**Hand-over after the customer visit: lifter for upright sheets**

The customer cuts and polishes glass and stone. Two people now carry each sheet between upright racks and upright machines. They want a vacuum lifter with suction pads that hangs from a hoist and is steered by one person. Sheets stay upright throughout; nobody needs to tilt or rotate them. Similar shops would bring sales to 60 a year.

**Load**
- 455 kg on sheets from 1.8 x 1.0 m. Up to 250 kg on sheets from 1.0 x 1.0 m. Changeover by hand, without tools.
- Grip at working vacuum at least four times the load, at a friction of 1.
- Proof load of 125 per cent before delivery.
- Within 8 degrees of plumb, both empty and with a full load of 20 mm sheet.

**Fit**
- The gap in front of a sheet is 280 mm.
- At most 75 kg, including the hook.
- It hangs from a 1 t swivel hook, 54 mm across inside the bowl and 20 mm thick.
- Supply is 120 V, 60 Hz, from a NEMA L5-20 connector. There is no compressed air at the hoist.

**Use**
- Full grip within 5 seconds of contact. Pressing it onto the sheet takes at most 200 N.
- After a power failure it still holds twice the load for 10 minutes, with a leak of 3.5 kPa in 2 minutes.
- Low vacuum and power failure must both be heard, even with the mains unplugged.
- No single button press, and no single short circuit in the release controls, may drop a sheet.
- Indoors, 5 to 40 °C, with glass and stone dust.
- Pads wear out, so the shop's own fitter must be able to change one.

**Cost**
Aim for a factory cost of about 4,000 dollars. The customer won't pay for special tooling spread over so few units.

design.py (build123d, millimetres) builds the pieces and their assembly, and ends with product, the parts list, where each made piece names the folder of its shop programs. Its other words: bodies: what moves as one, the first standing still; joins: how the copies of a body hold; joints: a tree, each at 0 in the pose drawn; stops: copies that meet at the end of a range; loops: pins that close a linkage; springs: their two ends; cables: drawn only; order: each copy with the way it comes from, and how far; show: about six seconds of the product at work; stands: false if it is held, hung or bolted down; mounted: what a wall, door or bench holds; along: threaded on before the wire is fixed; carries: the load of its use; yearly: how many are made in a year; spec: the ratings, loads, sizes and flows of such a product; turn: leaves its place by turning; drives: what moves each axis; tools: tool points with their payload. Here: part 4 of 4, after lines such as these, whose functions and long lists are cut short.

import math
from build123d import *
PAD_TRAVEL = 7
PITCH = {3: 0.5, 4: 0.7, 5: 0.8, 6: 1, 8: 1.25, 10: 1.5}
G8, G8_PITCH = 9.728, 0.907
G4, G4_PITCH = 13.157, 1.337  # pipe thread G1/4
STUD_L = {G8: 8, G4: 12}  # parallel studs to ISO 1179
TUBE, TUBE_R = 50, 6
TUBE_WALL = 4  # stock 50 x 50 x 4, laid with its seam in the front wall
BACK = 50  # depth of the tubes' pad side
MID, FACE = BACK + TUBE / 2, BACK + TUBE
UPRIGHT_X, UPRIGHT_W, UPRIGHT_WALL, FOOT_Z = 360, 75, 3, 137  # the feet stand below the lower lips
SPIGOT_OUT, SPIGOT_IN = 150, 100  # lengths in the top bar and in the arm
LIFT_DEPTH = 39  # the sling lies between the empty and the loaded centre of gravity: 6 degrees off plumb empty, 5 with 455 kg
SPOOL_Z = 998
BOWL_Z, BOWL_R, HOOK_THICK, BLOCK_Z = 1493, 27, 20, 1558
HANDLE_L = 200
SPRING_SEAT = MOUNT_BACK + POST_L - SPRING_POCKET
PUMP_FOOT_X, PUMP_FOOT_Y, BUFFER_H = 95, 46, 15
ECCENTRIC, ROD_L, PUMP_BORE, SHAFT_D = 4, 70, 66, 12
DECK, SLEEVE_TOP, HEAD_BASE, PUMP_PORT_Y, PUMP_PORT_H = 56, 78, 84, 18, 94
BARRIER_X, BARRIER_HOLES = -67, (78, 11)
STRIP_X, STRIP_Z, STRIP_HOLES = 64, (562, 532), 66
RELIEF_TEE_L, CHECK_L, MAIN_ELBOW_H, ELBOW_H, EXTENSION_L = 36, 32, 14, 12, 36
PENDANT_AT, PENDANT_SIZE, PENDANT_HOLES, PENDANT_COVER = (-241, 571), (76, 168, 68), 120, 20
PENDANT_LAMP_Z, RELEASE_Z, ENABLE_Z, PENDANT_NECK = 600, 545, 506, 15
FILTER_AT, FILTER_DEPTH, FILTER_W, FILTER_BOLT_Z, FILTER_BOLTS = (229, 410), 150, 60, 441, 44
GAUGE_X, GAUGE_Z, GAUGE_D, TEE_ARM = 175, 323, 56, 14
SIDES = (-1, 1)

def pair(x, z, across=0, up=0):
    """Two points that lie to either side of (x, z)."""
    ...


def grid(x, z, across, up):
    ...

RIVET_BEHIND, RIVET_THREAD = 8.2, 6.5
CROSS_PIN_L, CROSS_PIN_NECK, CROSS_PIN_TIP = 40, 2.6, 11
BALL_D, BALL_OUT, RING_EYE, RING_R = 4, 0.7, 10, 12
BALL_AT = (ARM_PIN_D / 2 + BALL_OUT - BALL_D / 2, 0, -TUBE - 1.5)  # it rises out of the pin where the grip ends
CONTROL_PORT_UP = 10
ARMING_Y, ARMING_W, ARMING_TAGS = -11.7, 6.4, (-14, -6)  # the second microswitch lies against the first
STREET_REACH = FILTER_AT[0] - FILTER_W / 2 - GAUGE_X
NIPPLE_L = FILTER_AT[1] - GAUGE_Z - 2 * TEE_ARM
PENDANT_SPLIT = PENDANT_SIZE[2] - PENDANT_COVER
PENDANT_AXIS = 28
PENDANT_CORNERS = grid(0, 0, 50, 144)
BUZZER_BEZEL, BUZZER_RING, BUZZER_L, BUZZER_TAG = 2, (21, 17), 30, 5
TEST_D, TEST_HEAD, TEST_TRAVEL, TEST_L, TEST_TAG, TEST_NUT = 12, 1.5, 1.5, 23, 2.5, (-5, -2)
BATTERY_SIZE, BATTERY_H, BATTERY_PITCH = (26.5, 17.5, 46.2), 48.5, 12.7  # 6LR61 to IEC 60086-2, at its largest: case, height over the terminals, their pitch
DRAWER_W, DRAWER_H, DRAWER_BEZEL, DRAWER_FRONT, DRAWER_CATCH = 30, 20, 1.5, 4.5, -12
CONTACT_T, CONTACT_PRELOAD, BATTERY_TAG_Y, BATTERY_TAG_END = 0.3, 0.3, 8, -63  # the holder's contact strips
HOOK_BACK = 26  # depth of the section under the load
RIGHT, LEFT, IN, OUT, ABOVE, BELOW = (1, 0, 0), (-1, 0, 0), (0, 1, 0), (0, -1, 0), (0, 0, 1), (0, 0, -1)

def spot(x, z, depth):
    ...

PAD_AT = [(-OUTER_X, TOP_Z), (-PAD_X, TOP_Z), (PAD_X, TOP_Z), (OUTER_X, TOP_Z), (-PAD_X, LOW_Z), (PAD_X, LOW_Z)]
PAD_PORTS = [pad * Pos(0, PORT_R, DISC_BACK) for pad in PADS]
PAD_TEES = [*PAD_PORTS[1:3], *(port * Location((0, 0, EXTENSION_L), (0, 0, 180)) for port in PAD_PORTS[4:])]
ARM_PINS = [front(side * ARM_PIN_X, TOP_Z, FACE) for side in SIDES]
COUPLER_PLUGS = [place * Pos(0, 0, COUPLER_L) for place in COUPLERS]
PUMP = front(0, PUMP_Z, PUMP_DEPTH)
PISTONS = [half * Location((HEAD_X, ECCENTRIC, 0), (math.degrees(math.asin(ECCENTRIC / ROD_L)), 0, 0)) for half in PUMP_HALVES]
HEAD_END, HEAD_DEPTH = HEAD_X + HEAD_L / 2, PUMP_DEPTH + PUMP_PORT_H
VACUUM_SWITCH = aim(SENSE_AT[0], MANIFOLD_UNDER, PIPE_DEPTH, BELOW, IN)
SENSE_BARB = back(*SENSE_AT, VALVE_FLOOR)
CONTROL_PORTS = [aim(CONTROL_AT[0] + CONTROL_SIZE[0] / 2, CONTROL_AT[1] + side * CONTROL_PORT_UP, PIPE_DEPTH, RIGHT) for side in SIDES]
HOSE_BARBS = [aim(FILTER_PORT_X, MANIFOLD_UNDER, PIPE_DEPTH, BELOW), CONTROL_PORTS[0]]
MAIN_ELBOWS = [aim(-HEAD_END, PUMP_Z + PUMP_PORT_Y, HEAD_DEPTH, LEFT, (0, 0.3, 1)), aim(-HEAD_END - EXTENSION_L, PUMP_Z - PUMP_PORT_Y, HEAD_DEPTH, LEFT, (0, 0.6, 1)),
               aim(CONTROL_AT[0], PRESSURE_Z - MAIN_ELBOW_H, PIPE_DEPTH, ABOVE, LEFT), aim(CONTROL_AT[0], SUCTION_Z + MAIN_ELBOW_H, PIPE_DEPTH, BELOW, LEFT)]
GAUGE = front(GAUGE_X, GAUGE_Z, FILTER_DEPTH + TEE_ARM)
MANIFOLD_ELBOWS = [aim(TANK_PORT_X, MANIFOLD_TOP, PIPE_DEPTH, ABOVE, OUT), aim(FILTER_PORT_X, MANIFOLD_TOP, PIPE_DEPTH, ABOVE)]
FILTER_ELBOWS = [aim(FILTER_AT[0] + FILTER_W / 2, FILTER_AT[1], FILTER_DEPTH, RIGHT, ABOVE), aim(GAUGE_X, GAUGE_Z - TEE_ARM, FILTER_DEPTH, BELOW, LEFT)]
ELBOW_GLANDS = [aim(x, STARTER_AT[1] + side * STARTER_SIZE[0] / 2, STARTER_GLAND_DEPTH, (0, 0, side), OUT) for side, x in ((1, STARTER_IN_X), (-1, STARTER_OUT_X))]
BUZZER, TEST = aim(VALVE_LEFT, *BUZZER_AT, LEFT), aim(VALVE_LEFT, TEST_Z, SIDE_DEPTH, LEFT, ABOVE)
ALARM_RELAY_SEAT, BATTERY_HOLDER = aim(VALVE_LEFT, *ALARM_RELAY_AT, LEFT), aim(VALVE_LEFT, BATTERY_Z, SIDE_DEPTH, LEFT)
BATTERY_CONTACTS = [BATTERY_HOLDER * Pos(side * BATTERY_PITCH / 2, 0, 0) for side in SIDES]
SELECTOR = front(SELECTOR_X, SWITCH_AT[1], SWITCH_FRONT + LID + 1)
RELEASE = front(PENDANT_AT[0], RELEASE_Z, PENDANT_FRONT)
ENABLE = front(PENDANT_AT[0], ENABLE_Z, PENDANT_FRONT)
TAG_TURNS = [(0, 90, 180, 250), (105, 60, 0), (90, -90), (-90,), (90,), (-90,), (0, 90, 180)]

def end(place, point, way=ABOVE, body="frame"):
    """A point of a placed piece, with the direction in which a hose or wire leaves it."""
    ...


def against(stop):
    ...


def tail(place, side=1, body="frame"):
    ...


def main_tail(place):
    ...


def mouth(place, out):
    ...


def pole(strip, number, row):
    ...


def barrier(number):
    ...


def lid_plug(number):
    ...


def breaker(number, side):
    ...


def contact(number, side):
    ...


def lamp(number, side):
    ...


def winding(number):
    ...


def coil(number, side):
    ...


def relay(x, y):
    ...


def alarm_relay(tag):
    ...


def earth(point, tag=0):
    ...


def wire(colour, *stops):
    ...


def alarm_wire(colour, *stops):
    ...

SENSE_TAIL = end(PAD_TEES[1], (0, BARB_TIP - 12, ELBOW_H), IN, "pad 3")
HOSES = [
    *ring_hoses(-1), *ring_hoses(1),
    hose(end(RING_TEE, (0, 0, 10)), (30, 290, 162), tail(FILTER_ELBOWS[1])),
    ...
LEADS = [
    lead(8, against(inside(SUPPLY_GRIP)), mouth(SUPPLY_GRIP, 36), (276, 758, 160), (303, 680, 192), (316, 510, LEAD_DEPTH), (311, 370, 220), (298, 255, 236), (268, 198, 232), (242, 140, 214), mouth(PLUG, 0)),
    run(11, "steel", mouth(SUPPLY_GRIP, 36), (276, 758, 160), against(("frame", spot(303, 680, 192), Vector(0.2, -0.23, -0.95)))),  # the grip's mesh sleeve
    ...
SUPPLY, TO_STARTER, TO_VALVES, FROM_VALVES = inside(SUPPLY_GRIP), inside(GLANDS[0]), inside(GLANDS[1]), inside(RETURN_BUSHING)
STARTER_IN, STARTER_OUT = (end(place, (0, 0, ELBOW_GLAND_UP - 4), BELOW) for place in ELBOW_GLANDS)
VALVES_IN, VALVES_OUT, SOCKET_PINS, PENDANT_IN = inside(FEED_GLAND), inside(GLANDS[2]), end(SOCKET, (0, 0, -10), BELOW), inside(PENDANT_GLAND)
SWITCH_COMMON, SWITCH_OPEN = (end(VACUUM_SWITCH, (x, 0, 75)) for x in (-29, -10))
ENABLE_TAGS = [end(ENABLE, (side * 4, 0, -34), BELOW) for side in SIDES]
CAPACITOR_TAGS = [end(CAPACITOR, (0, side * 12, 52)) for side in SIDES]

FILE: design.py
ARMING_COMMON, ARMING_OPEN = (end(VACUUM_SWITCH, (x, ARMING_Y, 66)) for x in ARMING_TAGS)
BATTERY_MINUS, BATTERY_PLUS = (end(place, (0, BATTERY_TAG_Y, BATTERY_TAG_END), BELOW) for place in BATTERY_CONTACTS)
BUZZER_MINUS, BUZZER_PLUS = (end(BUZZER, (0, side * BUZZER_TAG, -BUZZER_L), BELOW) for side in SIDES)
TEST_IN, TEST_OUT = (end(TEST, (side * TEST_TAG, 0, -TEST_L), BELOW) for side in SIDES)
WIRES = [  # The loom to the lid plug and the lids' earth wires are cut 120 mm longer than drawn, so that a lid can be lifted and unplugged
    # Switch box lid, wired on the bench. Ways of its plug: 1 live in, 2 fused live, 3 switched live, 4 primary, 5 empty, 6 secondary, 7 24 V, 8 0 V, 9 lamp.
    wire("black", barrier(1), (-88, 786, 146), (-30, 792, 128), (5, 812, 119), breaker(0, 1)),
    wire("black", breaker(0, -1), (-14, 814, 122), (-34, 791, 136), (-78, 788, 146), barrier(2)),
    wire("black", barrier(2), (-80, 784, 143), (-28, 788, 125), (45, 814, 120), contact(0, 1)),
    wire("red", contact(0, -1), (45, 786, 119), (-30, 783, 127), (-72, 786, 144), barrier(3)),
    wire("red", barrier(3), (-70, 790, 141), (-20, 797, 123), breaker(1, -1)),
    wire("red", breaker(1, 1), (0, 795, 119), (-42, 792, 134), (-66, 793, 145), barrier(4)),
    wire("purple", barrier(6), (-50, 790, 142), (-10, 786, 121), breaker(2, 1)),
    wire("purple", breaker(2, -1), (-18, 783, 124), (-42, 792, 142), barrier(7)),
    wire("grey", lamp(0, 1), (126, 790, 118), (60, 776, 120), (-15, 777, 122), (-36, 790, 142), barrier(8)),
    wire("yellow", lamp(0, -1), (112, 786, 120), (60, 778, 123), (-12, 779, 126), (-30, 792, 145), barrier(9)),
    # Switch box. Strip on its floor: 1 neutral, 4 0 V, which is bonded to earth.
    wire("black", SUPPLY, (150, 776, 126), (-20, 772, 124), (-88, 788, 128), lid_plug(1)),
    wire("white", SUPPLY, (150, 773, 122), (-20, 769, 120), (-72, 780, 130), pole(3, 1, -1)),
    wire("green", SUPPLY, (140, 786, 117), earth(0)),
    wire("red", lid_plug(4), (-92, 816, 130), winding(3)),
    wire("white", winding(2), (-108, 808, 135), pole(3, 1, 1)),
    wire("purple", winding(1), (-100, 799, 131), (-70, 803, 129), lid_plug(6)),
    wire("grey", winding(0), (-95, 787, 134), (-60, 790, 133), pole(3, 4, -1)),
    wire("green", pole(3, 4, -1), (-34, 794, 131), (5, 782, 119), (32, 772, 113), earth(0, 3)),
    wire("grey", pole(3, 4, 1), lid_plug(8)),
    wire("black", lid_plug(2), (-104, 796, 130), (-124, 774, 140), (-195, 773, 140), TO_STARTER),
    wire("white", pole(3, 1, -1), (-100, 782, 136), (-122, 771, 146), (-195, 771, 143), TO_STARTER),
    wire("red", lid_plug(3), (-98, 792, 128), (-122, 771, 135), (-195, 771, 137), TO_STARTER),
    wire("green", earth(0, 2), (13, 792, 111), earth(6)),
    wire("green", earth(6, 2), (-62, 775, 114), (-100, 768, 119), (-195, 769, 134), TO_STARTER),
    wire("green", earth(6, 1), (-18, 818, 112), (10, 837, 116), (80, 839, 122), (150, 836, 130), TO_VALVES),
    wire("purple", lid_plug(7), (-44, 822, 129), (-10, 835, 130), (70, 835, 128), (150, 830, 134), TO_VALVES),
    wire("grey", pole(3, 4, 1), (-38, 824, 134), (-5, 838, 136), (70, 838, 132), (150, 833, 138), TO_VALVES),
    wire("yellow", lid_plug(9), (-38, 796, 130), (-45, 782, 136), FROM_VALVES),
    wire("green", earth(4), (42, 782, 160), (40, 790, 140), (42, 822, 134), (45, 832, 120), earth(0, 1)),
    # Starter box
    wire("black", STARTER_IN, against(mouth(ELBOW_GLANDS[0], -9)), (-316, 448, 146), relay(-1, 1)),
    wire("red", STARTER_IN, against(mouth(ELBOW_GLANDS[0], -9)), (-322, 435, 148), (-315, 400, 148), relay(-1, -1)),
    wire("white", STARTER_IN, against(mouth(ELBOW_GLANDS[0], -9)), (-310, 452, 137), pole(2, 1, -1)),
    wire("green", STARTER_IN, against(mouth(ELBOW_GLANDS[0], -9)), (-300, 446, 152), (-262, 440, 140), (-264, 418, 116), earth(1)),
    wire("green", earth(1, 1), (-246, 412, 118), (-254, 426, 150), (-266, 430, 176), earth(3)),
    wire("white", relay(1, -1), (-286, 410, 150), (-296, 446, 148), pole(2, 1, 1)),
    wire("black", relay(1, 1), (-262, 414, 150), (-240, 390, 140), mouth(ELBOW_GLANDS[1], -9), STARTER_OUT),
    wire("white", pole(2, 1, 1), (-280, 450, 156), (-254, 406, 156), (-238, 389, 143), mouth(ELBOW_GLANDS[1], -9), STARTER_OUT),
    wire("brown", relay(1, 1), (-262, 436, 164), (-240, 440, 172), CAPACITOR_TAGS[1]),
    wire("brown", CAPACITOR_TAGS[0], (-227, 402, 170), (-231, 390, 150), mouth(ELBOW_GLANDS[1], -9), STARTER_OUT),
    wire("green", earth(1, 2), (-231, 386, 117), (-230, 390, 130), mouth(ELBOW_GLANDS[1], -9), STARTER_OUT),
    # Valve box. Upper strip: 2 lamp, 4 24 V. Lower strip: 1 release, 2 release return, 4 0 V.
    wire("purple", VALVES_IN, (80, 700, 166), (76, 620, 168), (78, 584, 150), pole(0, 4, 1)),
    wire("grey", VALVES_IN, (76, 696, 169), (72, 610, 171), (80, 556, 156), pole(1, 4, 1)),
    wire("green", VALVES_IN, (78, 706, 164), (54, 678, 154), (47, 665, 128), earth(2)),
    wire("green", earth(2, 1), (42, 612, 126), (48, 596, 160), (72, 574, 180), earth(5)),
    wire("purple", pole(0, 4, 1), (86, 576, 146), SWITCH_COMMON),
    wire("yellow", SWITCH_OPEN, (78, 582, 140), pole(0, 2, 1)),
    wire("yellow", pole(0, 2, 1), (52, 590, 152), (36, 636, 168), coil(0, 1)),
    wire("grey", coil(0, -1), (26, 640, 171), (60, 574, 170), (76, 546, 150), pole(1, 4, 1)),
    wire("yellow", pole(0, 2, -1), (44, 580, 168), (20, 620, 181), (-12, 622, 180), VALVES_OUT),
    wire("yellow", pole(0, 2, -1), (50, 576, 168), (30, 630, 178), (-2, 662, 170), SOCKET_PINS),
    wire("purple", pole(0, 4, -1), (66, 572, 166), (36, 630, 176), (0, 660, 172), SOCKET_PINS),
    wire("grey", SOCKET_PINS, (2, 664, 178), (40, 628, 181), (70, 550, 170), pole(1, 4, -1)),
    wire("orange", SOCKET_PINS, (0, 658, 174), (32, 622, 174), (42, 556, 160), pole(1, 1, 1)),
    wire("orange", pole(1, 1, -1), (40, 540, 150), (30, 578, 157), coil(1, -1)),
    wire("blue", coil(1, 1), (36, 590, 158), (52, 552, 152), pole(1, 2, 1)),
    wire("blue", pole(1, 2, -1), (54, 548, 166), (34, 626, 183), (0, 662, 176), SOCKET_PINS),
    # Alarm. The relay's coil lies across the reserve valve's, and the test button across the arming microswitch
    wire("yellow", coil(0, 1), (11, 666, 162), (11, 686, 165), alarm_relay("A1")),
    wire("grey", coil(0, -1), (21, 666, 162), (18, 688, 173), alarm_relay("A2")),
    alarm_wire("red", BATTERY_PLUS, (28, 540, 172), (18, 552, 170), (-4, 561, 166), TEST_IN),
    alarm_wire("red", TEST_IN, (0, 565, 160), (20, 573, 144), (44, 590, 138), (68, 599, 139), ARMING_COMMON),
    alarm_wire("brown", ARMING_OPEN, (69, 599, 134), (44, 592, 135), (20, 577, 143), (0, 570, 160), TEST_OUT),
    alarm_wire("brown", TEST_OUT, (-7, 578, 176), (-4, 604, 187), (-2, 645, 188), (6, 678, 187), (12, 698, 183), alarm_relay("11")),
    alarm_wire("pink", alarm_relay("12"), (9, 716, 157), (1, 714, 146), BUZZER_PLUS),
    alarm_wire("black", BUZZER_MINUS, (-5, 694, 144), (-18, 672, 146), (-30, 640, 146), (-30, 585, 146), (-8, 552, 144), (18, 548, 144), (28, 539, 151), BATTERY_MINUS),
    # Pendant. The release button switches the coil's 24 V side and the enabling button its 0 V side.
    wire("yellow", PENDANT_IN, (-246, 618, 118), lamp(1, -1)),
    wire("grey", PENDANT_IN, (-236, 618, 118), lamp(1, 1)),
    wire("purple", PENDANT_IN, (-222, 614, 122), (-226, 580, 116), contact(1, 1)),
    wire("orange", contact(1, -1), (-226, 538, 116), (-216, 570, 120), (-218, 612, 126), PENDANT_IN),
    wire("blue", PENDANT_IN, (-262, 610, 122), (-262, 535, 120), ENABLE_TAGS[0]),
    wire("grey", ENABLE_TAGS[1], (-222, 516, 121), (-213, 556, 116), (-224, 592, 116), lamp(1, 1))]


# ---------------------------------------------------------------- The product
def these(name, *numbers):
    return [f"{name}-{k}" for k in numbers or (1,)]


def span(name, first, last):
    return these(name, *range(first, last + 1))


def one(*names):
    return [f"{name}-1" for name in names]


def both(*names):
    return [f"{name}-{k}" for name in names for k in (1, 2)]


def made(name, material, finish, **more):
    return {name: {"folder": name.lower().replace(" ", "_"), "material": material, "finish": finish, **more}}


def standard(name, size, finish="zinc steel"):
    return {name: {"bought": size, "finish": finish}}


def sold(unit, **pieces):
    """The pieces of one bought unit, each as (material, finish, grams, threads...)."""
    return {name.replace("_", " "): {"bought": unit, "material": material, "finish": finish, "grams": grams, **({"threads": list(threads)} if threads else {})}
            for name, (material, finish, grams, *threads) in pieces.items()}


def thread(is_male, d, start, stop):
    pitch = {**PITCH, G8: G8_PITCH, G4: G4_PITCH, 10: 1, 12: 1, 16: 1.5, 20: 1.5, 22: 1.5, 48: 2}[d]
    start, stop = ((0, 0, v) if isinstance(v, (int, float)) else v for v in (start, stop))
    return {"male": is_male, "d": d, "pitch": pitch, "from": list(start), "to": list(stop)}


def male(d, start=0, stop=-6):
    return thread(True, d, start, stop)


def stud(d):
    return male(d, 0, -STUD_L[d])


def female(d, start, stop):
    return thread(False, d, start, stop)


def put(names, way=OUT, travel=60, **more):
    return {"put": names, "from": list(way), "travel": travel, **more}


def lead_in(names, *moves):
    return {"put": names, "path": [[x, -depth, z] for x, z, depth in moves]}


def group(name, *steps):
    return {"group": name, "steps": list(steps)}


def first(names):
    return {"put": names}


def hinge(name, on, at, axis, limits=None, moves=None, **more):
    return {"name": name, "type": "hinge", "on": on, "moves": moves or name, "at": list(at), "axis": list(axis), **({"range": limits} if limits else {}), **more}


def slide(name, on, at, axis, limits, **more):
    return {**hinge(name, on, at, axis, limits, **more), "type": "slide"}


YELLOW, BLACK, GREY, WHITE = "#f2c21b paint", "black plastic", "#b4b4b4 plastic", "#ece8da plastic"
S355, S235, DC01, A5052 = "structural steel S355", "mild steel S235", "steel DC01", "aluminium 5052-H32"
BRASS, NYLON = ("brass", "brass"), ("PA6", BLACK)
PUMP_UNIT = "twin-head oil-free rocking piston vacuum pump with motor, 120 V 60 Hz 260 W, 1700 rpm, 93 L/min, thermal cut-out"
HOOK_UNIT, SLING_UNIT = "hoist hook block with swivel hook and latch, 1 t", "polyester round sling with wear sleeve, 1 t"
PENDANT_UNIT = "pendant station enclosure, three holes, threads in brass inserts"
CAST = ("aluminium A380", "#262624 paint")
STEEL = ("steel", "steel")
CONTACT_BLOCK = ("PA6", GREY, 30, female(22, 0, -15))

PIECES = {
    **{key: value for name in ("Top bar", "Crossmember", "Left upright", "Right upright", "Arm", "Left arm", "Arm spigot", "Lift plate", "Rear lug", "Pad sleeve", "Pump plate", "Handle standoff", "Hand guard", "Holder clip", "Holder ledge", "Holder tab")
       for key, value in made(name, S355, YELLOW).items()},
    **{key: value for name in ("Handle tube", "Handle plug", "Mount plate", "Inner mount plate", "Tank rail", "Tank shell", "Tank cap", "Tank port cap", "Box foot", "Left plate", "Right plate")
       for key, value in made(name, S235, YELLOW).items()},
    **made("Valve box", DC01, YELLOW), **made("Valve box lid", DC01, YELLOW),
    **made("Switch box", A5052, YELLOW), **made("Switch box lid", A5052, YELLOW), **made("Starter box", A5052, "#8f8c86 paint"), **made("Starter cover", A5052, "#9c927e paint"),
    **made("Coupler bracket", S355, "zinc steel"), **made("Pad post", S355, "zinc steel"),
    **made("Lift spool", "steel C45", "zinc steel"), **made("Pad spring", "spring steel", "spring steel"), **made("Manifold", "aluminium 6061-T6", "aluminium"),
    **made("Backing disc", "aluminium A356", "aluminium"), **made("Pad rubber", "rubber NR", "black rubber"), **made("Holder liner", "rubber CR", "black rubber"),
    **made("Switch box gasket", "foam", "#2e2d2b foam"), **made("Starter gasket", "foam", "#2e2d2b foam"),
    **standard("Lift bolt", "ISO4017 M10x25"), **standard("Lift washer", "ISO7089 M10"), **standard("Post screw", "ISO7380 M8x16"), **standard("Handle screw", "ISO10642 M6x20"),
    **standard("Pad screw", "ISO7045 M5x12"), **standard("Short screw", "ISO7045 M4x6"), **standard("Frame screw", "ISO7045 M6x16"), **standard("Buffer nut", "ISO7040 M6"),
    **standard("Foot screw", "ISO7045 M5x10", YELLOW), **standard("Manifold screw", "ISO4762 M4x35"), **standard("Barrier screw", "ISO7045 M3x8"), **standard("Clinch nut", "CLINCH M4"),
    **standard("Lid screw", "ISO7045 M4x10", YELLOW), **standard("Small screw", "ISO7045 M4x8"), **standard("Earth stud", "STUD M4x10"), **standard("Earth nut", "ISO4032 M4"),
    **standard("Transformer screw", "ISO7045 M4x6"), **standard("Lid stud", "STUD M4x10", YELLOW), **standard("Earth screw", "ISO7045 M4x10"), **standard("Relay screw", "ISO7045 M4x10"),
    **standard("Holder screw", "ISO7045 M5x12"), **standard("Plate nut", "CLINCH M5"), **standard("Filter nut", "CLINCH M6"),
    "Nose seal": {"bought": "ORING 4.5x1.5", "material": "rubber NBR", "finish": "black rubber"},
    **sold("spring lock washer M4, DIN 127 B, 4.1 x 7.6 x 0.9", Lock_washer=("zinc steel", "zinc steel", 0.2)),
    **sold("blind rivet nut M6, countersunk head, sheet 1.5-4, steel", Rivet_nut=("zinc steel", "zinc steel", 3.8, female(6, RIVET_THREAD - RIVET_BEHIND - UPRIGHT_WALL, -RIVET_BEHIND - UPRIGHT_WALL))),
    **sold("blind rivet nut M6, countersunk head, sheet 3.5-6, steel", Long_rivet_nut=("zinc steel", "zinc steel", 4.2, female(6, RIVET_THREAD - RIVET_BEHIND - TUBE_WALL, -RIVET_BEHIND - TUBE_WALL))),
    **standard("Strip screw", "ISO7045 M4x10"), **standard("Pendant screw", "ISO7045 M4x25", YELLOW), **standard("Plate screw", "ISO7045 M5x8"), **standard("Filter bolt", "ISO4017 M6x10"),
    **sold(HOOK_UNIT, Hook_block=("steel", "#b9a888 paint", 950), Hook=("steel", "#4d2c22 paint", 520), Hook_latch=("steel", "zinc steel", 25)),
    **sold(SLING_UNIT, Sling=("polyester fabric", "#54285e fabric", 190), Sling_eyes=("polyester fabric", "#7c766c fabric", 150)),
    **sold("tube end plug for tube 75 x 50 x 3", Foot_plug=("polyethylene", BLACK, 20)),
    **sold("tube end plug for tube 50 x 50 x 4", Arm_plug=("polyethylene", BLACK, 13)),
    **sold("foam grip tube, bore 22, 32 across on a 25 mm tube", Grip=("foam", "#2e2d2b foam", 12)),
    **sold("cotterless hitch pin, 10 mm, grip 50, with sprung ball and pull ring", Arm_pin=("stainless steel 304", "stainless steel", 43), Pin_ball=("stainless steel 420", "stainless steel", 0.26),
           Pin_ring=("stainless steel 304", "stainless steel", 2)),
    **sold("shoulder screw 8 x 40, M6, ISO 7379, 12.9", Cross_pin=("alloy steel", "blackened steel", 23, male(6, -CROSS_PIN_NECK, -CROSS_PIN_TIP))),
    **sold("wrapped composite bush 20 x 23 x 15", Pad_bush=("mild steel strip with sintered bronze and PTFE lining", "tin", 11.4)),
    **sold("large washer ISO7093 M8, 24 x 2, zinc steel", Post_washer=("zinc steel", "zinc steel", 6.2)),
    **sold("filter screen 16 mm, 60 mesh", Filter_screen=(*BRASS, 1)),
    **sold("pipe extension G1/8 x 36", Pad_extension=(*BRASS, 34, male(G8), female(G8, EXTENSION_L, EXTENSION_L - 9))),
    **sold("pipe extension G1/4 x 36", Pump_extension=(*BRASS, 52, male(G4), female(G4, EXTENSION_L, EXTENSION_L - 9))),
    **sold("tee hose barb fitting R1/8, hose 6 mm", Pad_tee=(*BRASS, 18, male(G8))),
    **sold("three-tail hose barb fitting R1/8, hose 6 mm, 6 mm and 4 mm with restrictor", Pad_cross=(*BRASS, 20, male(G8))),
    **sold("elbow hose barb fitting R1/8, hose 6 mm", Hose_elbow=(*BRASS, 16, male(G8))),
    **sold("banjo hose barb fitting G1/8 with its seals, hose 6 mm", Banjo_elbow=(*BRASS, 28, stud(G8))),
    **sold("elbow hose barb fitting R1/4, hose 10 mm", Main_elbow=(*BRASS, 40, male(G4))),
    **sold("hose barb fitting G1/8, hose 6 mm", Hose_barb=(*BRASS, 12, stud(G8))),
    **sold("hose barb fitting G1/8, hose 4 mm", Sense_barb=(*BRASS, 12, stud(G8))),
    **sold("barbed union tee with ferrules, hose 6 mm", Ring_tee=(*BRASS, 20)),
    **sold("self-sealing bulkhead quick coupler with plug, hose 6 mm", Coupler=("brass", "nickel", 55, male(12, 0, -9)), Coupler_plug=(*BRASS, 13)),
    **sold("bulkhead nut M12 x 1", Coupler_nut=(*BRASS, 4, female(12, 0, 4))),
    **sold("P-clip 10 mm, band 15 wide, rubber-lined steel, M6", Hose_clip=("zinc steel", "zinc steel", 9), Clip_liner=("rubber", "black rubber", 2)),
    **sold("worm-drive hose clamp 70 to 90, band 13", Tank_band=("stainless steel 304", "stainless steel", 28)),
    **sold("worm-drive hose clamp 10 to 16, band 8", Hose_clamp=("stainless steel 304", "stainless steel", 9)),
    **sold("cable tie 4.8 mm, nylon", Cable_tie=(*NYLON, 0.8)),
    **sold(PUMP_UNIT, Pump_crankcase=("aluminium A380", "#3a3630 paint", 560, *(female(6, (PUMP_FOOT_X, side * PUMP_FOOT_Y, -60), (PUMP_FOOT_X, side * PUMP_FOOT_Y, -48)) for side in SIDES)),
           Pump_stator=("electrical steel", "#8b8b90 paint", 1750), Pump_winding=("copper", "copper", 330), Pump_tie_rod=("steel", "blackened steel", 12), Pump_rotor=(*STEEL, 1080),
           Shaft_bearing_outer=(*STEEL, 16), Shaft_bearing_inner=(*STEEL, 6), Pump_eccentric=(*STEEL, 120), Rod_bearing_outer=(*STEEL, 55), Rod_bearing_inner=(*STEEL, 25),
           Pump_piston=("aluminium A380", "aluminium", 80), Pump_fan=("PA6", WHITE, 14), Pump_grille=(*NYLON, 22), Pump_sleeve=("aluminium", "#262624 paint", 55), Pump_valve_plate=(*CAST, 125),
           Pump_head=(*CAST, 230, *(female(G4, (HEAD_END, side * PUMP_PORT_Y, PUMP_PORT_H), (HEAD_END - 9, side * PUMP_PORT_Y, PUMP_PORT_H)) for side in SIDES)),
           Pump_head_bolt=("steel", "zinc steel", 8), Pump_tube=("aluminium", "aluminium", 6)),
    **sold("taper screw plug DIN906 R1/4", Pump_port_plug=("steel", "zinc steel", 5, male(G4))),
    **sold("taper screw plug DIN906 R1/8", Gallery_plug=("steel", "zinc steel", 3, male(G8))),
    **sold("rubber buffer mount 20 x 15 M6, two studs", Pump_buffer=("rubber and steel", "black rubber", 16, male(6, 0, -13), male(6, BUFFER_H, BUFFER_H + 10))),
    **sold("cartridge solenoid valve 2/2, normally open, G1/8, 24 V AC 6 W", Reserve_valve=(*BRASS, 40, stud(G8)), Reserve_coil=("pa6 over copper", BLACK, 70)),
    **sold("cartridge check valve G1/8", Tank_check_valve=(*BRASS, 15, stud(G8))),

    **sold("vacuum switch G1/4 with two set points, -54 kPa (24 V 5 A) and -5 kPa (gold contacts, 0.1 A)", Vacuum_switch=("zinc steel", "zinc steel", 112, stud(G4)), Microswitch=("bakelite", BLACK, 25),
           Arming_microswitch=(*NYLON, 2)),
    **sold("flush piezo buzzer 22 mm with red flashing ring, pulsing, 9 V DC (6 to 15), 20 mA, 85 dB(A) at 1 m", Buzzer=("stainless steel 304", "stainless steel", 24, male(22, 0, -12)),
           Buzzer_ring=("PC", "red plastic", 0.15), Buzzer_nut=("brass", "nickel", 4, female(22, 0, 3))),
    **sold("miniature relay, coil 24 V AC 1.2 VA, one gold-plated changeover contact, tapped core M4 and locating peg", Alarm_relay=("steel and copper", GREY, 35, female(4, 0, 8))),
    **sold("panel push button 12 mm, momentary, flush, 2 A", Test_housing=("stainless steel 304", "stainless steel", 5, {**male(TEST_D, 0, -12), "pitch": 0.75}),
           Test_button=("stainless steel 304", "stainless steel", 0.8), Test_nut=("brass", "nickel", 1.1, {**female(TEST_D, *TEST_NUT), "pitch": 0.75})),
    **sold("snap-in panel battery holder with drawer, for one 9 V block", Battery_holder=(*NYLON, 14), Battery_drawer=(*NYLON, 8), Battery_contact=("phosphor bronze", "nickel", 0.3)),
    **sold("9 V battery 6LR61 alkaline, 0.55 Ah", Battery=("steel case with cells", "printed grey", 45), Battery_terminals=("nickel steel", "nickel", 1)),
    **sold("direct-acting solenoid valve 4/2 for vacuum, spring return, G1/4, 24 V AC 8 W", Control_coil=("pa6 over copper", BLACK, 70),
           Control_valve=("aluminium", "aluminium", 150, *(female(G4, (0, side * 21, 15), (0, side * 14, 15)) for side in SIDES), *(female(G8, (18, side * CONTROL_PORT_UP, 15), (9, side * CONTROL_PORT_UP, 15)) for side in SIDES))),
    **sold("street tee G1/4, branch G1/8", Relief_tee=(*BRASS, 55, male(G4), female(G4, RELIEF_TEE_L, RELIEF_TEE_L - 9), female(G8, (TEE_ARM, 0, RELIEF_TEE_L / 2), (TEE_ARM - 7, 0, RELIEF_TEE_L / 2)))),
    **sold("relief valve G1/8, 69 kPa", Relief_valve=(*BRASS, 28, male(G8))),
    **sold("in-line check valve G1/4", Check_valve=(*BRASS, 60, male(G4), female(G4, CHECK_L, CHECK_L - 9))),
    **sold("sintered bronze silencer G1/8", Muffler=("bronze", "bronze", 10, male(G8))),
    **sold("rubber grommet for a 20 mm hole, 20 x 15, 1.5 mm panel", Hose_grommet=("rubber", "black rubber", 2)),
    **sold("strain relief bushing, hole 12.7 x 11.4, round cord 7.2", Cord_bushing=(*NYLON, 1.6)),
    **sold("round panel socket M20, 5 pins, keyed, 50 V 5 A", Pendant_socket=("aluminium", "#3d3a2c paint", 22, male(20, 0, -10), male(20, 6, 16))),
    **sold("round cable plug, 5 pins, keyed, 50 V 5 A", Pendant_plug=("aluminium", "#3d3a2c paint", 45, female(20, 6, 16))),
    **sold("barrier terminal strip, 4 poles, 300 V 20 A", Terminal_strip=("bakelite", BLACK, 32, *(female(4, (x, y, 0), (x, y, 7.5)) for x, y in pair(0, 0, STRIP_HOLES)))),
    **sold("pluggable barrier terminal strip with keyed, latching plug, 9 poles, 300 V 15 A", Lid_plug=("PA6", "#3f8f4f plastic", 18),
           Barrier_strip=("bakelite", BLACK, 44, *(female(3, (x, y, 0), (x, y, 7.5)) for x, y in grid(0, 0, *BARRIER_HOLES)))),
    **sold("control transformer 120 V to 24 V, 20 VA", Transformer=("steel and copper", "#55524a paint", 540)),
    **sold("push-to-reset thermal circuit breaker 250 V (10 A, 1 A and 1 A)", Breaker=(*NYLON, 14, male(10, 0, 8))),
    **sold("sealing boot nut M10 x 1, clear", Clear_boot=("brass and silicone", "nickel", 3, female(10, 0, 6.5))),
    **sold("sealing boot nut M10 x 1, black", Black_boot=("brass and silicone", "black rubber", 3, female(10, 0, 6.5))),
    **sold("legend plate for 22 mm devices", Legend_plate=("aluminium", "aluminium", 3)),
    **sold("maintained two-position selector for a 22 mm hole, with contact block, 1 NO, 250 V 10 A", Selector_head=("zinc", "chrome", 35, male(22, 0, -16)), Selector_knob=(*NYLON, 7), Selector_contacts=CONTACT_BLOCK),
    **sold("momentary flush push button for a 22 mm hole, with contact block, 1 NO, 250 V 10 A", Release_head=("zinc", "chrome", 35, male(22, 0, -16)), Release_button=(*NYLON, 3), Release_contacts=CONTACT_BLOCK),
    **sold("signal lamp 22 mm, green, 24 V 1 W", Lamp_body=("zinc", "chrome", 35, male(22, 0, -16)), Lamp_lens=("PC", "#0c6a2a plastic", 5)),
    **sold("panel nut M22 x 1.5", Lamp_nut=(*NYLON, 2, female(22, 0, 5))),
    **sold("guarded square push button 16 mm, momentary, 1 NO, 24 V 3 A", Enable_housing=("PA6", "#b81f2c plastic", 12, male(16, 0, -12)), Enable_button=("PA6", "#b81f2c plastic", 1)),
    **sold("panel nut M16 x 1.5", Enable_nut=(*NYLON, 1, female(16, 0, 4))),
    **sold("cable gland M20 x 1.5, cable 7 to 13 mm, nylon", Gland=("PA6", GREY, 16, male(20, 0, -8))),
    **sold("cord grip M20 x 1.5 with wire mesh sleeve", Supply_grip=("aluminium", "chrome", 45, male(20, 0, -8))),
    **sold("cable gland M16 x 1.5, cable 4.5 to 10 mm, nylon", Feed_gland=(*NYLON, 6, male(16, 0, -8))),
    **sold("elbow cable gland M20 x 1.5, nylon", Elbow_gland=("PA6", "#9aa4ae plastic", 26, male(20, 0, -8))),
    **sold("gland locknut M20 x 1.5", Gland_nut=("PA6", GREY, 2, female(20, 0, 5))),
    **sold("gland locknut M16 x 1.5", Feed_gland_nut=(*NYLON, 1, female(16, 0, 4))),
    **sold("crimp ring terminal M4", Earth_tag=("copper, tinned", "tin", 1)),
    **sold("solid state relay 25 A, 24 to 380 V AC, control 90 to 250 V AC", Relay_base=("aluminium", "aluminium", 20.5), Motor_relay=("white plastic, potted", "white plastic", 75),
           Relay_terminals=("brass, nickel plated", "nickel", 7.6), Relay_lamp=("clear red plastic", "red plastic", 0.01)),
    **sold("motor run capacitor 45 uF 250 V, box type with ears", Run_capacitor=("PP", BLACK, 110)),
    **sold(PENDANT_UNIT, Pendant_cover=("PC V0", "#e8c828 plastic", 60),
           Pendant_case=("PC V0", "#e8c828 plastic", 150, *(female(4, (x, y, PENDANT_SPLIT), (x, y, PENDANT_SPLIT - 12)) for x, y in PENDANT_CORNERS), *(female(5, (x, y, 0), (x, y, 11)) for x, y in pair(0, 0, up=PENDANT_HOLES)),
                         female(20, (0, PENDANT_SIZE[1] / 2 + PENDANT_NECK, PENDANT_AXIS), (0, PENDANT_SIZE[1] / 2, PENDANT_AXIS)))),
    **sold("vacuum line filter G1/8, 40 micron, with bracket and bowl guard", Filter_head=("zinc", "#222222 paint", 330, *(female(G8, (side * FILTER_W / 2, 0, 0), (side * (FILTER_W / 2 - 8), 0, 0)) for side in SIDES), female(48, -46, -26)),
           Filter_gasket=("rubber NBR", "black rubber", 1), Filter_element=("bronze", "bronze", 50), Filter_bowl=("PC", "clear", 50, male(48, -46, -26)), Filter_guard=("steel", "#222222 paint", 60)),
    **sold("street elbow G1/8", Street_elbow=(*BRASS, 30, male(G8), female(G8, (TEE_ARM, 0, STREET_REACH), (TEE_ARM - 7, 0, STREET_REACH)))),
    **sold("pipe nipple G1/8", Gauge_pipe=(*BRASS, 28, male(G8), male(G8, NIPPLE_L, NIPPLE_L + 6))),
    **sold("female tee G1/8", Gauge_tee=(*BRASS, 32, female(G8, TEE_ARM, TEE_ARM - 7), *(female(G8, (0, side * TEE_ARM, 0), (0, side * (TEE_ARM - 7), 0)) for side in SIDES))),
    **sold("back-entry vacuum gauge 2 inch, -1 to 0 bar, G1/8", Gauge_case=("steel", "chrome", 90, male(G8)), Gauge_dial=("aluminium", "white paint", 3), Gauge_hand=("aluminium", "black paint", 0.3), Gauge_window=("PC", "clear", 4)),
    **sold("twist-lock mains plug NEMA L5-20P, 125 V 20 A", Plug_clamp=("PA6", WHITE, 28), Plug_body=(*NYLON, 55), Plug_face=("PA6", WHITE, 6), Plug_blades=(*BRASS, 9)),
    **sold("twist-lock connector NEMA L5-20R, loose, for the user's supply lead", Connector_clamp=("PA6", WHITE, 28), Connector_body=(*NYLON, 60), Connector_face=("PA6", "#cfcac2 plastic", 45)),
    **sold("elastic cord loop 6 mm", Tie_cord=("rubber", "black rubber", 10)),
}
for soft in ("Tank band", "Cable tie", "Clip liner", "Hose grommet", "Battery contact"):
    PIECES[soft]["flexible"] = True
for nut in ("Rivet nut", "Long rivet nut"):
    PIECES[nut]["set"] = True

MOUNT_OF = ["Mount plate-1", "Inner mount plate-1", "Inner mount plate-2", "Mount plate-2", "Mount plate-3", "Mount plate-4"]
FITTINGS_OF = [["Hose elbow-1"], ["Pad tee-1"], ["Pad cross-1"], ["Hose elbow-2"], ["Pad extension-1", "Pad tee-2"], ["Pad extension-2", "Pad tee-3"]]
CARRIER_OF = ["left arm", "frame", "frame", "right arm", "frame", "frame"]
ARM_OF = {1: "Left arm-1", 2: "Arm-1"}
TUBE_OF = [ARM_OF[1], "Top bar-1", "Top bar-1", ARM_OF[2], "Crossmember-1", "Crossmember-1"]
SIX = range(1, 7)
WAY_OF = {1: LEFT, 2: RIGHT}


def pad_group(n):
    return group(f"pad {n}", first([MOUNT_OF[n - 1]]), put(these("Pad post", n)), put(these("Post washer", n), IN), put(these("Post screw", n), IN),
                 group(f"rubber {n}", first(these("Backing disc", n)), {"put": these("Pad rubber", n), "in_place": "poured"}, put(these("Filter screen", n), IN)),
                 put([f"@rubber {n}"], IN), put(span("Pad screw", 8 * n - 7, 8 * n)), *(put([fitting]) for fitting in FITTINGS_OF[n - 1]), put(these("Pad spring", n)))


def pad_steps(n):
    """A worn pad comes off the same way: its cross pin is unscrewed from above, and its eight screws are undone on the bench."""
    return [*(put(these("Pad bush", k), IN) for k in (2 * n - 1, 2 * n)), pad_group(n), put([f"@pad {n}"], IN, 100), put(these("Cross pin", n), ABOVE)]


def earth_steps(point, way):
    before = sum(len(turns) for turns in TAG_TURNS[:point])
    stack = [*span("Earth tag", before + 1, before + len(TAG_TURNS[point])), f"Lock washer-{point + 1}", f"Earth nut-{point + 1}" if point < 6 else "Earth screw-1"]
    return [put([name], way, 100) for name in stack]


PUMP_FIXED = [*both("Pump crankcase", "Pump winding", "Shaft bearing outer", "Pump grille", "Pump sleeve", "Pump valve plate", "Pump head", "Pump tube"), "Pump stator-1", *span("Pump tie rod", 1, 4), *span("Pump head bolt", 1, 8)]
PUMP_SHAFT = ["Pump rotor-1", *both("Shaft bearing inner", "Pump eccentric", "Rod bearing inner", "Pump fan")]
PUMP_RODS = [[f"Pump piston-{k}", f"Rod bearing outer-{k}"] for k in (1, 2)]

ORDER = [
    # The welded frame; every weldment is coated before anything is fitted to it
    first(one("Top bar")), put(one("Left upright", "Right upright"), BELOW), put(one("Crossmember")), put(one("Lift plate")), put(one("Rear lug"), ABOVE), put(one("Pump plate") + these("Pad sleeve", 2, 3, 5, 6), IN),
    put(these("Handle standoff", 1, 2) + these("Hand guard", 1), LEFT), put(these("Handle standoff", 3, 4) + these("Hand guard", 2), RIGHT), put(both("Tank rail"), BELOW),
    put(both("Foot plug"), BELOW), put([*span("Rivet nut", 1, 8), *both("Long rivet nut")]),
    # Tank and pump
    group("tank", first(one("Tank shell")), put(one("Tank cap"), RIGHT), put(one("Tank port cap"), LEFT), put(these("Hose elbow", 3), LEFT)), put(["@tank"], BELOW),
    {"put": both("Tank band"), "in_place": "threaded"},
    group("pump", first([*PUMP_FIXED, *PUMP_SHAFT, *PUMP_RODS[0], *PUMP_RODS[1]]), put(both("Pump port plug"), RIGHT), put(these("Main elbow", 1), LEFT), put(one("Pump extension"), LEFT), put(these("Main elbow", 2), LEFT),
          put(span("Pump buffer", 1, 4), IN)),
    put(["@pump"], OUT, 120), put(span("Buffer nut", 1, 4), IN),
    # Pads
    *(step for n in (2, 3, 5, 6) for step in pad_steps(n)),
    # Valve box
    group("valve box", first(one("Valve box")), put(both("Box foot"), IN), put([*span("Clinch nut", 17, 20), "Earth stud-3"], IN), *earth_steps(2, OUT),
          lead_in(these("Clinch nut", 7, 8), (0, 0, -6), (0, 20, 0), (0, 0, 40)), lead_in(these("Clinch nut", 9, 10), (0, 0, -6), (0, -20, 0), (0, 0, 40)), put(both("Hose grommet"), LEFT),
          put(both("Terminal strip"), OUT, 100), put(span("Small screw", 15, 18), IN),
          put(one("Buzzer", "Buzzer ring"), LEFT), lead_in(one("Buzzer nut"), (32, 0, 0), (0, -16, 0), (0, 0, 80)),
          lead_in(one("Alarm relay"), (6, 0, 0), (0, -16, 0), (0, 0, 60)), put(these("Lock washer", 12), LEFT), put(these("Small screw", 21), LEFT),
          group("manifold", first(one("Manifold")), put(both("Gallery plug"), LEFT), put(one("Hose barb"), BELOW),
                group("tank check valve", first(one("Tank check valve")), put(these("Nose seal", 2), ABOVE, 20)), put(["@tank check valve"], BELOW, 90), put(one("Vacuum switch", "Microswitch", "Arming microswitch"), BELOW, 90),
                group("reserve valve", first(one("Reserve valve", "Reserve coil")), put(one("Nose seal"), ABOVE, 20)), put(["@reserve valve"], BELOW, 90)),
          lead_in(["@manifold"], (0, -16, 0), (0, 0, 120)), put(both("Manifold screw"), OUT, 100), put(both("Banjo elbow"), ABOVE), put(one("Sense barb"), IN),
          group("control valve", first(one("Control valve", "Control coil")), put(one("Relief tee"), ABOVE), put(one("Relief valve")), put(these("Main elbow", 3), ABOVE), put(one("Check valve"), BELOW),
                put(these("Main elbow", 4), BELOW), put(["Muffler-1", "Hose barb-2"], RIGHT), put(these("Hose clamp", 3, 4), LEFT, 20)),
          put(["@control valve"], OUT, 120), put(these("Small screw", 9, 10), OUT, 100),
          put(["Gland-3", "Pendant socket-1"], LEFT), lead_in(these("Gland nut", 3, 5), (11, 0, 0), (0, 0, 60)), put(one("Feed gland"), RIGHT), lead_in(one("Feed gland nut"), (-12, 0, 0), (0, -16, 0), (0, 0, 60)),
          put(one("Test housing", "Test button"), LEFT), lead_in(one("Test nut"), (24, 0, 0), (0, 0, 60)), put([*one("Battery holder"), *both("Battery contact")], LEFT, 70)),
    put(["@valve box"], OUT, 120), put(span("Foot screw", 1, 4), OUT, 100),
    group("valve box lid", first(one("Valve box lid")), put(these("Lid stud", 2)), put(span("Clinch nut", 25, 28), IN), *earth_steps(5, IN), put(span("Small screw", 5, 8))), put(["@valve box lid"]), put(span("Lid screw", 7, 10)),
    *(put(these("Hose clamp", k + 1), main_tail(MAIN_ELBOWS[k])[2], 20) for k in (0, 1)), {"put": one("Cable tie"), "in_place": "tied"},
    # Switch box
    group("switch box", first(one("Switch box")), put([*these("Clinch nut", 15, 16), "Earth stud-1"], IN),
          lead_in(these("Clinch nut", 1, 2, 5), (0, 0, -6), (0, 20, 0), (0, 0, 40)), lead_in(these("Clinch nut", 3, 4, 6), (0, 0, -6), (0, -20, 0), (0, 0, 40)),
          *earth_steps(0, OUT), put(one("Transformer"), OUT, 90), put(both("Transformer screw"), OUT, 90), put(one("Cord bushing"), BELOW),
          put(these("Terminal strip", 4), OUT, 90), put(these("Small screw", 19, 20), IN),
          put(one("Gland"), LEFT), put(["Gland-2", "Supply grip-1"], RIGHT), lead_in(one("Gland nut"), (10, 0, 0), (0, 20, 0), (0, 0, 60)),
          lead_in(these("Gland nut", 2), (-16, 0, 0), (0, -14, 0), (0, 0, 60)), lead_in(these("Gland nut", 4), (-16, 0, 0), (0, 19, 0), (0, 0, 60))),
    put(["@switch box"], OUT, 120), put(span("Short screw", 1, 4), OUT, 90), *earth_steps(6, OUT),
    group("switch box lid", first(one("Switch box lid")), put(one("Lid stud")), *earth_steps(4, IN),
          put([*span("Breaker", 1, 3), "Barrier strip-1"], IN), put([*both("Clear boot"), *one("Black boot", "Legend plate"), *span("Barrier screw", 1, 4)]),
          put(one("Selector head", "Selector knob")), put(one("Lamp body", "Lamp lens")), put(one("Selector contacts", "Lamp nut"), IN), put(one("Switch box gasket"), IN), put(one("Lid plug"), IN)),
    put(["@switch box lid"], OUT, 80), put(span("Lid screw", 1, 6)),
    # Left plate: starter box and pendant
    group("left plate", first(one("Left plate")), put([*span("Clinch nut", 21, 24), *span("Plate nut", 1, 3)], IN),
          group("starter box", first(one("Starter box")), put(these("Earth stud", 2), IN),
                lead_in(these("Clinch nut", 11, 12), (0, 0, -6), (-20, 0, 0), (0, 0, 40)), lead_in(these("Clinch nut", 13, 14), (0, 0, -6), (20, 0, 0), (0, 0, 40)), *earth_steps(1, OUT)),
          put(["@starter box"]), put(span("Plate screw", 1, 3), OUT, 100), put([*one("Relay base", "Motor relay", "Relay terminals", "Relay lamp", "Run capacitor"), "Terminal strip-3"], OUT, 100), put(span("Relay screw", 1, 4), OUT, 100), put(both("Strip screw"), IN),
          put(one("Elbow gland"), ABOVE), put(these("Elbow gland", 2), BELOW), lead_in(these("Gland nut", 6), (0, -12, 0), (14, 0, 0), (0, 0, 80)), lead_in(these("Gland nut", 7), (0, 12, 0), (0, 0, 80)),
          group("starter cover", first(one("Starter cover")), put(these("Earth stud", 4)), *earth_steps(3, IN), put(one("Starter gasket"), IN)), put(["@starter cover"]), put(span("Small screw", 1, 4)),
          put(one("Pendant case"), OUT, 100), put(these("Holder screw", 5, 6), IN), put(these("Gland", 4), ABOVE),
          group("pendant cover", first(one("Pendant cover")), put(these("Lamp body", 2) + these("Lamp lens", 2)), put(one("Release head", "Release button")), put(one("Enable housing", "Enable button")),
                put(["Lamp nut-2", "Release contacts-1", "Enable nut-1"], IN)),
          put(["@pendant cover"]), put(span("Pendant screw", 1, 4))),
    put(["@left plate"], OUT, 150), put(these("Frame screw", 8)),
    # Right plate: holder, filter and gauge
    group("right plate", first(one("Right plate")), put([*span("Plate nut", 4, 7), *both("Filter nut")], IN)), put(["@right plate"]), put(these("Frame screw", 9, 10)),
    put(both("Holder clip")), put(one("Holder ledge", "Holder tab"), OUT, 80), put(span("Holder screw", 1, 4), OUT, 80), put(span("Holder liner", 1, 4), ABOVE, 30),
    group("filter", first(one("Filter head", "Filter gasket", "Filter element", "Filter bowl", "Filter guard")), put(these("Hose elbow", 4), RIGHT), put(one("Street elbow"), LEFT), put(one("Gauge pipe"), BELOW),
          put(one("Gauge tee"), BELOW), put(these("Hose elbow", 5), BELOW), put(one("Gauge case", "Gauge dial", "Gauge hand", "Gauge window"))),
    put(["@filter"], OUT, 120), put(both("Filter bolt"), OUT, 100),
    # Clips, couplers and handles
    *(put(these("Hose clip", k) + these("Clip liner", k)) for k in (1, 2, 3, 4, 5, 7)), put(one("Ring tee"), RIGHT, 25), put(["Hose clip-6", "Clip liner-6"], RIGHT, 25), put(span("Frame screw", 1, 7)),
    put(both("Coupler bracket"), ABOVE), put(span("Lock washer", 8, 11), ABOVE), put(span("Small screw", 11, 14), ABOVE),
    *(step for k in (1, 2) for step in (put(these("Coupler", k), WAY_OF[k]), lead_in(these("Coupler nut", k), (30 * (3 - 2 * k), 0, 0), (0, 40, 0)))),
    *(step for k in (1, 2) for step in (
        group(f"handle {k}", first(these("Handle tube", k)), put(these("Handle plug", 2 * k - 1), ABOVE), put(these("Handle plug", 2 * k), BELOW), put(these("Grip", k), ABOVE, HANDLE_L + 30)), put([f"@handle {k}"], WAY_OF[k]))),
    put(these("Handle screw", 1, 3), ABOVE), put(these("Handle screw", 2, 4), BELOW),
    # Arms
    *(step for k, n in ((1, 1), (2, 4)) for step in (
        group(f"arm {k}", first([ARM_OF[k]]), put(these("Arm spigot", k), WAY_OF[3 - k], 120), put(these("Pad sleeve", n), IN), put(these("Arm plug", k), WAY_OF[k]), *pad_steps(n)),
        put([f"@arm {k}"], WAY_OF[k], SPIGOT_OUT + 15), put(these("Arm pin", k) + these("Pin ball", k) + these("Pin ring", k), OUT, 80), put(these("Coupler plug", k), WAY_OF[k], 20))),
    # Lead, lift point and rigging
    put(one("Plug clamp", "Plug body", "Plug face", "Plug blades"), BELOW), put(one("Connector clamp", "Connector body", "Connector face")),
    {"put": one("Tie cord"), "in_place": "tied"},
    put(one("Lift spool"), IN, 100), put(one("Lift washer")), put(one("Lift bolt")),
    put(one("Hook block", "Hook", "Hook latch"), ABOVE), {"put": one("Sling", "Sling eyes"), "in_place": "threaded"},
    put(one("Pendant plug"), LEFT, 15),
    # The alarm's battery goes in last, and is changed the same way
    group("battery", first(one("Battery drawer")), put(one("Battery", "Battery terminals"), ABOVE, 30)), put(["@battery"], LEFT),
]


def named_in(steps):
    return [name for step in steps for name in (named_in(step["steps"]) if "group" in step else step["put"]) if not name.startswith("@")]


MOVING = {
    "hook block": one("Hook block"), "hook": one("Hook", "Hook latch"), "sling": one("Sling", "Sling eyes"),
    **{arm: [ARM_OF[k], f"Arm spigot-{k}", f"Arm plug-{k}", f"Pad sleeve-{n}", *these("Pad bush", 2 * n - 1, 2 * n), f"Cross pin-{n}"] for k, n, arm in ((1, 1, "left arm"), (2, 4, "right arm"))},
    **{pin: [f"Arm pin-{k}", f"Pin ring-{k}"] for k, pin in ((1, "left pin"), (2, "right pin"))},
    "left ball": these("Pin ball", 1), "right ball": these("Pin ball", 2), "left hose plug": these("Coupler plug", 1), "right hose plug": these("Coupler plug", 2),
    **{f"pad {n}": named_in([pad_group(n)]) for n in SIX},
    "pump shaft": PUMP_SHAFT, "right piston": PUMP_RODS[0], "left piston": PUMP_RODS[1],
    "selector": one("Selector knob"), "release": one("Release button"), "enable": one("Enable button"), "gauge": one("Gauge hand"),
    "alarm test": one("Test button"), "battery drawer": one("Battery drawer", "Battery", "Battery terminals"),
}
FRAME = [name for name in named_in(ORDER) if not any(name in names for names in MOVING.values())]

PIN_OUT, HOSE_OFF, ARM_OUT = TUBE + 4.8, 18, SPIGOT_OUT + 5


def arm_joints(hand, k):
    """An arm comes off once its hose is parted and its pin is drawn; the pin's sprung ball gives way in the hole."""
    pin, catch = ARM_PINS[k - 1], [f"Pin ball-{k}", "Top bar-1"]
    return [slide(f"{hand} pin", "frame", pin.position, OUT, [0, TUBE + 12], comes_out=True, after={f"{hand} ball": BALL_OUT}, holds_by=catch),
            slide(f"{hand} ball", f"{hand} pin", (pin * Pos(*BALL_AT)).position, LEFT, [0, BALL_OUT], holds_by=catch),
            # The coupler's latch and release ring lie inside the bought unit
            slide(f"{hand} hose plug", "frame", COUPLER_PLUGS[k - 1].position, WAY_OF[k], [0, ARM_OUT], comes_out=True, holds_by=[f"Coupler plug-{k}", f"Coupler-{k}"]),
            slide(f"{hand} arm", "frame", (pin * Pos(0, 0, -TUBE / 2)).position, WAY_OF[k], [0, ARM_OUT], comes_out=True,
                  after={f"{hand} ball": BALL_OUT, f"{hand} pin": PIN_OUT, f"{hand} hose plug": HOSE_OFF})]


def passage(start, stop, bore=2.5):
    return {"of": "air", "bar": 0.69, "in": list(start[1]), "out": list(stop[1]), "bore": bore}


def both_sides(**moves):
    return {f"{hand} {joint.replace('_', ' ')}": value for hand in ("left", "right") for joint, value in moves.items()}


product = {
    "name": "Six-pad upright vacuum lifter, 455 kg",
    "yearly": 60,
    "pieces": PIECES,
    "bodies": {**MOVING, "frame": FRAME},
    "joins": [
        # MIG fillets, plug welds in the arms, spot welds under the valve box
        *(["Top bar-1", other, "weld"] for other in one("Left upright", "Right upright", "Lift plate", "Rear lug")),
        *(["Crossmember-1", other, "weld"] for other in [*one("Left upright", "Right upright", "Pump plate"), *both("Tank rail")]),
        *([upright_name, other, "weld"] for k, upright_name in ((1, "Left upright-1"), (2, "Right upright-1")) for other in [*these("Handle standoff", 2 * k - 1, 2 * k), f"Hand guard-{k}"]),
        ["Lift plate-1", "Rear lug-1", "weld"], *([ARM_OF[k], f"Arm spigot-{k}", "weld"] for k in (1, 2)),
        *([f"Handle tube-{(k + 1) // 2}", f"Handle plug-{k}", "weld"] for k in range(1, 5)),
        *([TUBE_OF[n - 1], f"Pad sleeve-{n}", "weld"] for n in SIX),
        *(["Tank shell-1", cap, "weld"] for cap in one("Tank cap", "Tank port cap")),
        *(["Valve box-1", foot, "weld"] for foot in both("Box foot")),
        *([f"Pad rubber-{n}", f"Backing disc-{n}", "overmould"] for n in SIX),
        *([f"Filter screen-{n}", f"Pad rubber-{n}", "snap"] for n in SIX),
        *([f"Pad bush-{k}", f"Pad sleeve-{(k + 1) // 2}", "press"] for k in range(1, 13)),
        *([f"Arm plug-{k}", ARM_OF[k], "press"] for k in (1, 2)), ["Foot plug-1", "Left upright-1", "press"], ["Foot plug-2", "Right upright-1", "press"],
        *([f"Grip-{k}", f"Handle tube-{k}", "press"] for k in (1, 2)),
        *([f"Clinch nut-{k}", box, "press"] for box, numbers in (("Switch box-1", (*range(1, 7), 15, 16)), ("Valve box-1", (*range(7, 11), *range(17, 21))), ("Starter box-1", range(11, 15)),
                                                                 ("Left plate-1", range(21, 25)), ("Valve box lid-1", range(25, 29))) for k in numbers),
        *([f"Plate nut-{k}", "Left plate-1" if k < 4 else "Right plate-1", "press"] for k in range(1, 8)), *([nut, "Right plate-1", "press"] for nut in both("Filter nut")),
        # A rivet nut is upset by pulling on its thread; a clinch nut or stud locks by the sheet's flowing into its groove, not by an interference
        *([f"Rivet nut-{k}", "Left upright-1" if k < 5 else "Right upright-1", "stake"] for k in range(1, 9)), *([nut, "Crossmember-1", "stake"] for nut in both("Long rivet nut")),
        *([bolt, sheet, "press"] for bolt, sheet in zip([*span("Earth stud", 1, 4), *both("Lid stud")], one("Switch box", "Starter box", "Valve box", "Starter cover", "Switch box lid", "Valve box lid"))),
        *([grommet, "Valve box-1", "snap"] for grommet in both("Hose grommet")), ["Cord bushing-1", "Switch box-1", "snap"], ["Lid plug-1", "Barrier strip-1", "snap"],
        ["Battery holder-1", "Valve box-1", "snap"],
        *([f"Holder liner-{k}", f"Holder clip-{(k + 1) // 2}", "glue"] for k in range(1, 5)),
        ["Switch box gasket-1", "Switch box lid-1", "glue"], ["Starter gasket-1", "Starter cover-1", "glue"],
        *(["Ring tee-1", liner, "clamp"] for liner in these("Clip liner", 5, 6)),
        ["Tie cord-1", "Handle standoff-4", "tie"], ["Tie cord-1", "Connector clamp-1", "tie"],
        *([band, other, "clamp"] for band in both("Tank band") for other in one("Tank shell", "Tank rail")),
    ],
    "joints": [
        hinge("swivel", "hook block", spot(0, BLOCK_Z + 16, LIFT_DEPTH), ABOVE, moves="hook"),
        hinge("swing", "hook", spot(0, BOWL_Z - BOWL_R - HOOK_BACK / 2, LIFT_DEPTH), RIGHT, [-10, 10], moves="sling", lifts_off=True, holds_by="load"),
        {**hinge("roll", "sling", spot(0, SPOOL_Z, LIFT_DEPTH), IN, {"tilt": [-7, 7], "lean": [-7, 7], "turn": [-45, 45]}, moves="frame", lifts_off=True, holds_by="load"), "type": "ball"},
        *arm_joints("left", 1), *arm_joints("right", 2),
        *(slide(f"pad {n}", CARRIER_OF[n - 1], spot(*PAD_AT[n - 1], BACK), OUT, [0, PAD_TRAVEL]) for n in SIX),
        hinge("pump shaft", "frame", PUMP.position, RIGHT),
        *(hinge(name, "pump shaft", place.position, RIGHT) for name, place in zip(("right piston", "left piston"), PISTONS)),
        hinge("selector", "frame", SELECTOR.position, OUT, [0, 90], holds_by=one("Selector knob", "Selector head")),
        slide("release", "frame", RELEASE.position, IN, [0, 4], holds_by="hand"),
        slide("enable", "frame", ENABLE.position, IN, [0, 3], holds_by="hand"),
        slide("alarm test", "frame", TEST.position, RIGHT, [0, TEST_TRAVEL], holds_by="hand"),
        slide("battery drawer", "frame", BATTERY_HOLDER.position, LEFT, [0, DRAWER_FRONT + BATTERY_SIZE[2]], comes_out=True, holds_by=one("Battery drawer", "Battery holder")),
        hinge("gauge", "frame", GAUGE.position, OUT, [0, 270], holds_by="load"),
    ],
    "stops": [*({"joint": f"pad {n}", "at": 0, "between": [f"Pad post-{n}", f"Cross pin-{n}"]} for n in SIX),
              *({"joint": f"pad {n}", "at": PAD_TRAVEL, "between": [MOUNT_OF[n - 1], f"Pad sleeve-{n}"]} for n in SIX),
              *({"joint": f"{name} arm", "at": 0, "between": [ARM_OF[k], "Top bar-1"]} for k, name in ((1, "left"), (2, "right"))),
              *({"joint": f"{name} pin", "at": 0, "between": [f"Arm pin-{k}", "Top bar-1"]} for k, name in ((1, "left"), (2, "right")))],
    "loops": [{"between": ["frame", name], "type": "slot", "at": list((place * Pos(0, 0, ROD_L)).position), "axis": list(RIGHT), "along": list(OUT)} for name, place in zip(("right piston", "left piston"), PISTONS)],
    "springs": [{"copy": f"Pad spring-{n}", "from": [CARRIER_OF[n - 1], list(spot(*PAD_AT[n - 1], FACE - TUBE_WALL))], "to": [f"pad {n}", list(spot(*PAD_AT[n - 1], SPRING_SEAT))]} for n in SIX],
    "drives": [{"joint": "pump shaft", "by": one("Pump stator", "Pump rotor"), "rated": 1.0, "peak": 2.2, "speed": 10200}],
    "tools": [{"on": f"Pad rubber-{n}", "at": list(spot(*PAD_AT[n - 1], 0)), "payload_kg": round(455 / 6, 1)} for n in SIX],
    # Rail 1: 120 V 60 Hz, 3 A running and 7 A on the rating plate, from the twist-lock plug by the supply lead, through the 10 A breaker. Earth goes to all three boxes, their lids, the frame and the pump.
    #   Pump motor, 260 W: solid state relay and run capacitor in the starter box, by the two four-core leads; the selector feeds the relay's input, so it stops the pump.
    # Rail 2: 24 V AC, 0.45 A, and 0.75 A at the start of a release, from the transformer behind the selector, with a 1 A breaker on each side and its 0 V earthed; to the valve box by the right-hand lead.
    #   Vacuum switch: reads the pads by the sense line, in which no air flows. At -54 kPa it feeds the pendant's lamp by the pendant lead, the switch box's lamp by the left-hand lead, the reserve valve and the alarm relay.
    #   Reserve valve, 6 W: shut only while the lamps are lit, so the tank opens to the pads whenever they weaken, whether by a leak, a stopped pump or a power failure.
    #   Control valve, 8 W: rests in suction. The release and enabling buttons switch one side of its coil each, by the five-core pendant lead, so no single short or earth fault blows the load off.
    # Rail 3: 9 V DC, 20 mA while it sounds and nothing otherwise, from the battery in the valve box; it is isolated from the other rails and does not pass the selector.
    #   Buzzer with red flashing ring: battery, arming microswitch (shut from -5 kPa, that is whenever the pads hold anything), the alarm relay's break contact, buzzer, battery.
    #   Alarm relay, 1.2 VA: held in only while the lamps are lit, so low vacuum, a power failure, a tripped breaker or the selector turned off sounds the buzzer at once. The test button sounds it with the pads free.
    #   The check valve passes air toward the pump, and the tank's check valve from the tank to the pad gallery, so the tank reaches the pump's full vacuum and keeps it.
    "cables": [*HOSES, *LEADS, *WIRES],
    "order": ORDER,
    "show": [
        # The arms are unpinned, drawn and fitted again
        {"move": both_sides(ball=BALL_OUT, hose_plug=HOSE_OFF), "seconds": 0.2},
        {"move": both_sides(pin=PIN_OUT), "seconds": 0.3},
        {"move": both_sides(arm=100, hose_plug=100 + HOSE_OFF), "seconds": 0.6},
        {"move": both_sides(arm=0, hose_plug=HOSE_OFF), "seconds": 0.6},
        {"move": both_sides(pin=0, hose_plug=0), "seconds": 0.3},
        # Switch on, push the pads onto the sheet by the handles, draw vacuum, lift and turn the load, set it down and release it
        {"move": {**both_sides(ball=0), "selector": 90}, "seconds": 0.3},
        {"move": {"pump shaft": 720, "swing": 6, **{f"pad {n}": PAD_TRAVEL for n in SIX}}, "seconds": 0.9},
        {"move": {"pump shaft": 1440, "gauge": 200}, "seconds": 0.7},
        {"light": True, "seconds": 0.2},
        {"move": {"pump shaft": 2520, "swing": 0, "swivel": 75, "roll.lean": 5, "roll.turn": 4, **{f"pad {n}": 0 for n in SIX}}, "seconds": 1.3},
        {"move": {"pump shaft": 3240, "swivel": 0, "roll.lean": 0, "roll.turn": 0}, "seconds": 1.1},
        {"move": {"enable": 3, "release": 4}, "seconds": 0.2},
        {"move": {"pump shaft": 3600, "gauge": 0}, "seconds": 0.5},
    ],
    "carries": [{"on": span("Backing disc", 1, 6), "newtons": 4465}],
    "stands": False,  # it hangs in use; set down on its feet, it has to lean on something
    "mounted": one("Hook block"),
    "spec": {"grams": 64000,
             "size": [1597, None, None], "volts": 120, "watts": 300,
             "loads": [{"in": "Tank shell-1", "bar": 1}],
             # From a pad to the muffler, and then the stretches of that way that lie between hoses
             "flows": [passage(mouth(PAD_PORTS[0], -9), mouth(CONTROL_PORTS[1], 8)), passage(mouth(PAD_PORTS[5], -9), tail(PAD_TEES[3])), passage(tail(FILTER_ELBOWS[1]), tail(FILTER_ELBOWS[0])),
                       *(passage(tail(elbow), mouth(HOSE_BARBS[0], 10)) for elbow in MANIFOLD_ELBOWS), passage(mouth(HOSE_BARBS[1], 10), main_tail(MAIN_ELBOWS[3])),
                       passage(main_tail(MAIN_ELBOWS[1]), main_tail(MAIN_ELBOWS[0])), passage(main_tail(MAIN_ELBOWS[2]), mouth(CONTROL_PORTS[1], 8)),
                       # The sense line, from a pad and on to the vacuum switch
                       passage(mouth(PAD_PORTS[2], -9), SENSE_TAIL, 0.8), passage(mouth(SENSE_BARB, 10), mouth(VACUUM_SWITCH, 10), 1.5)]},
}
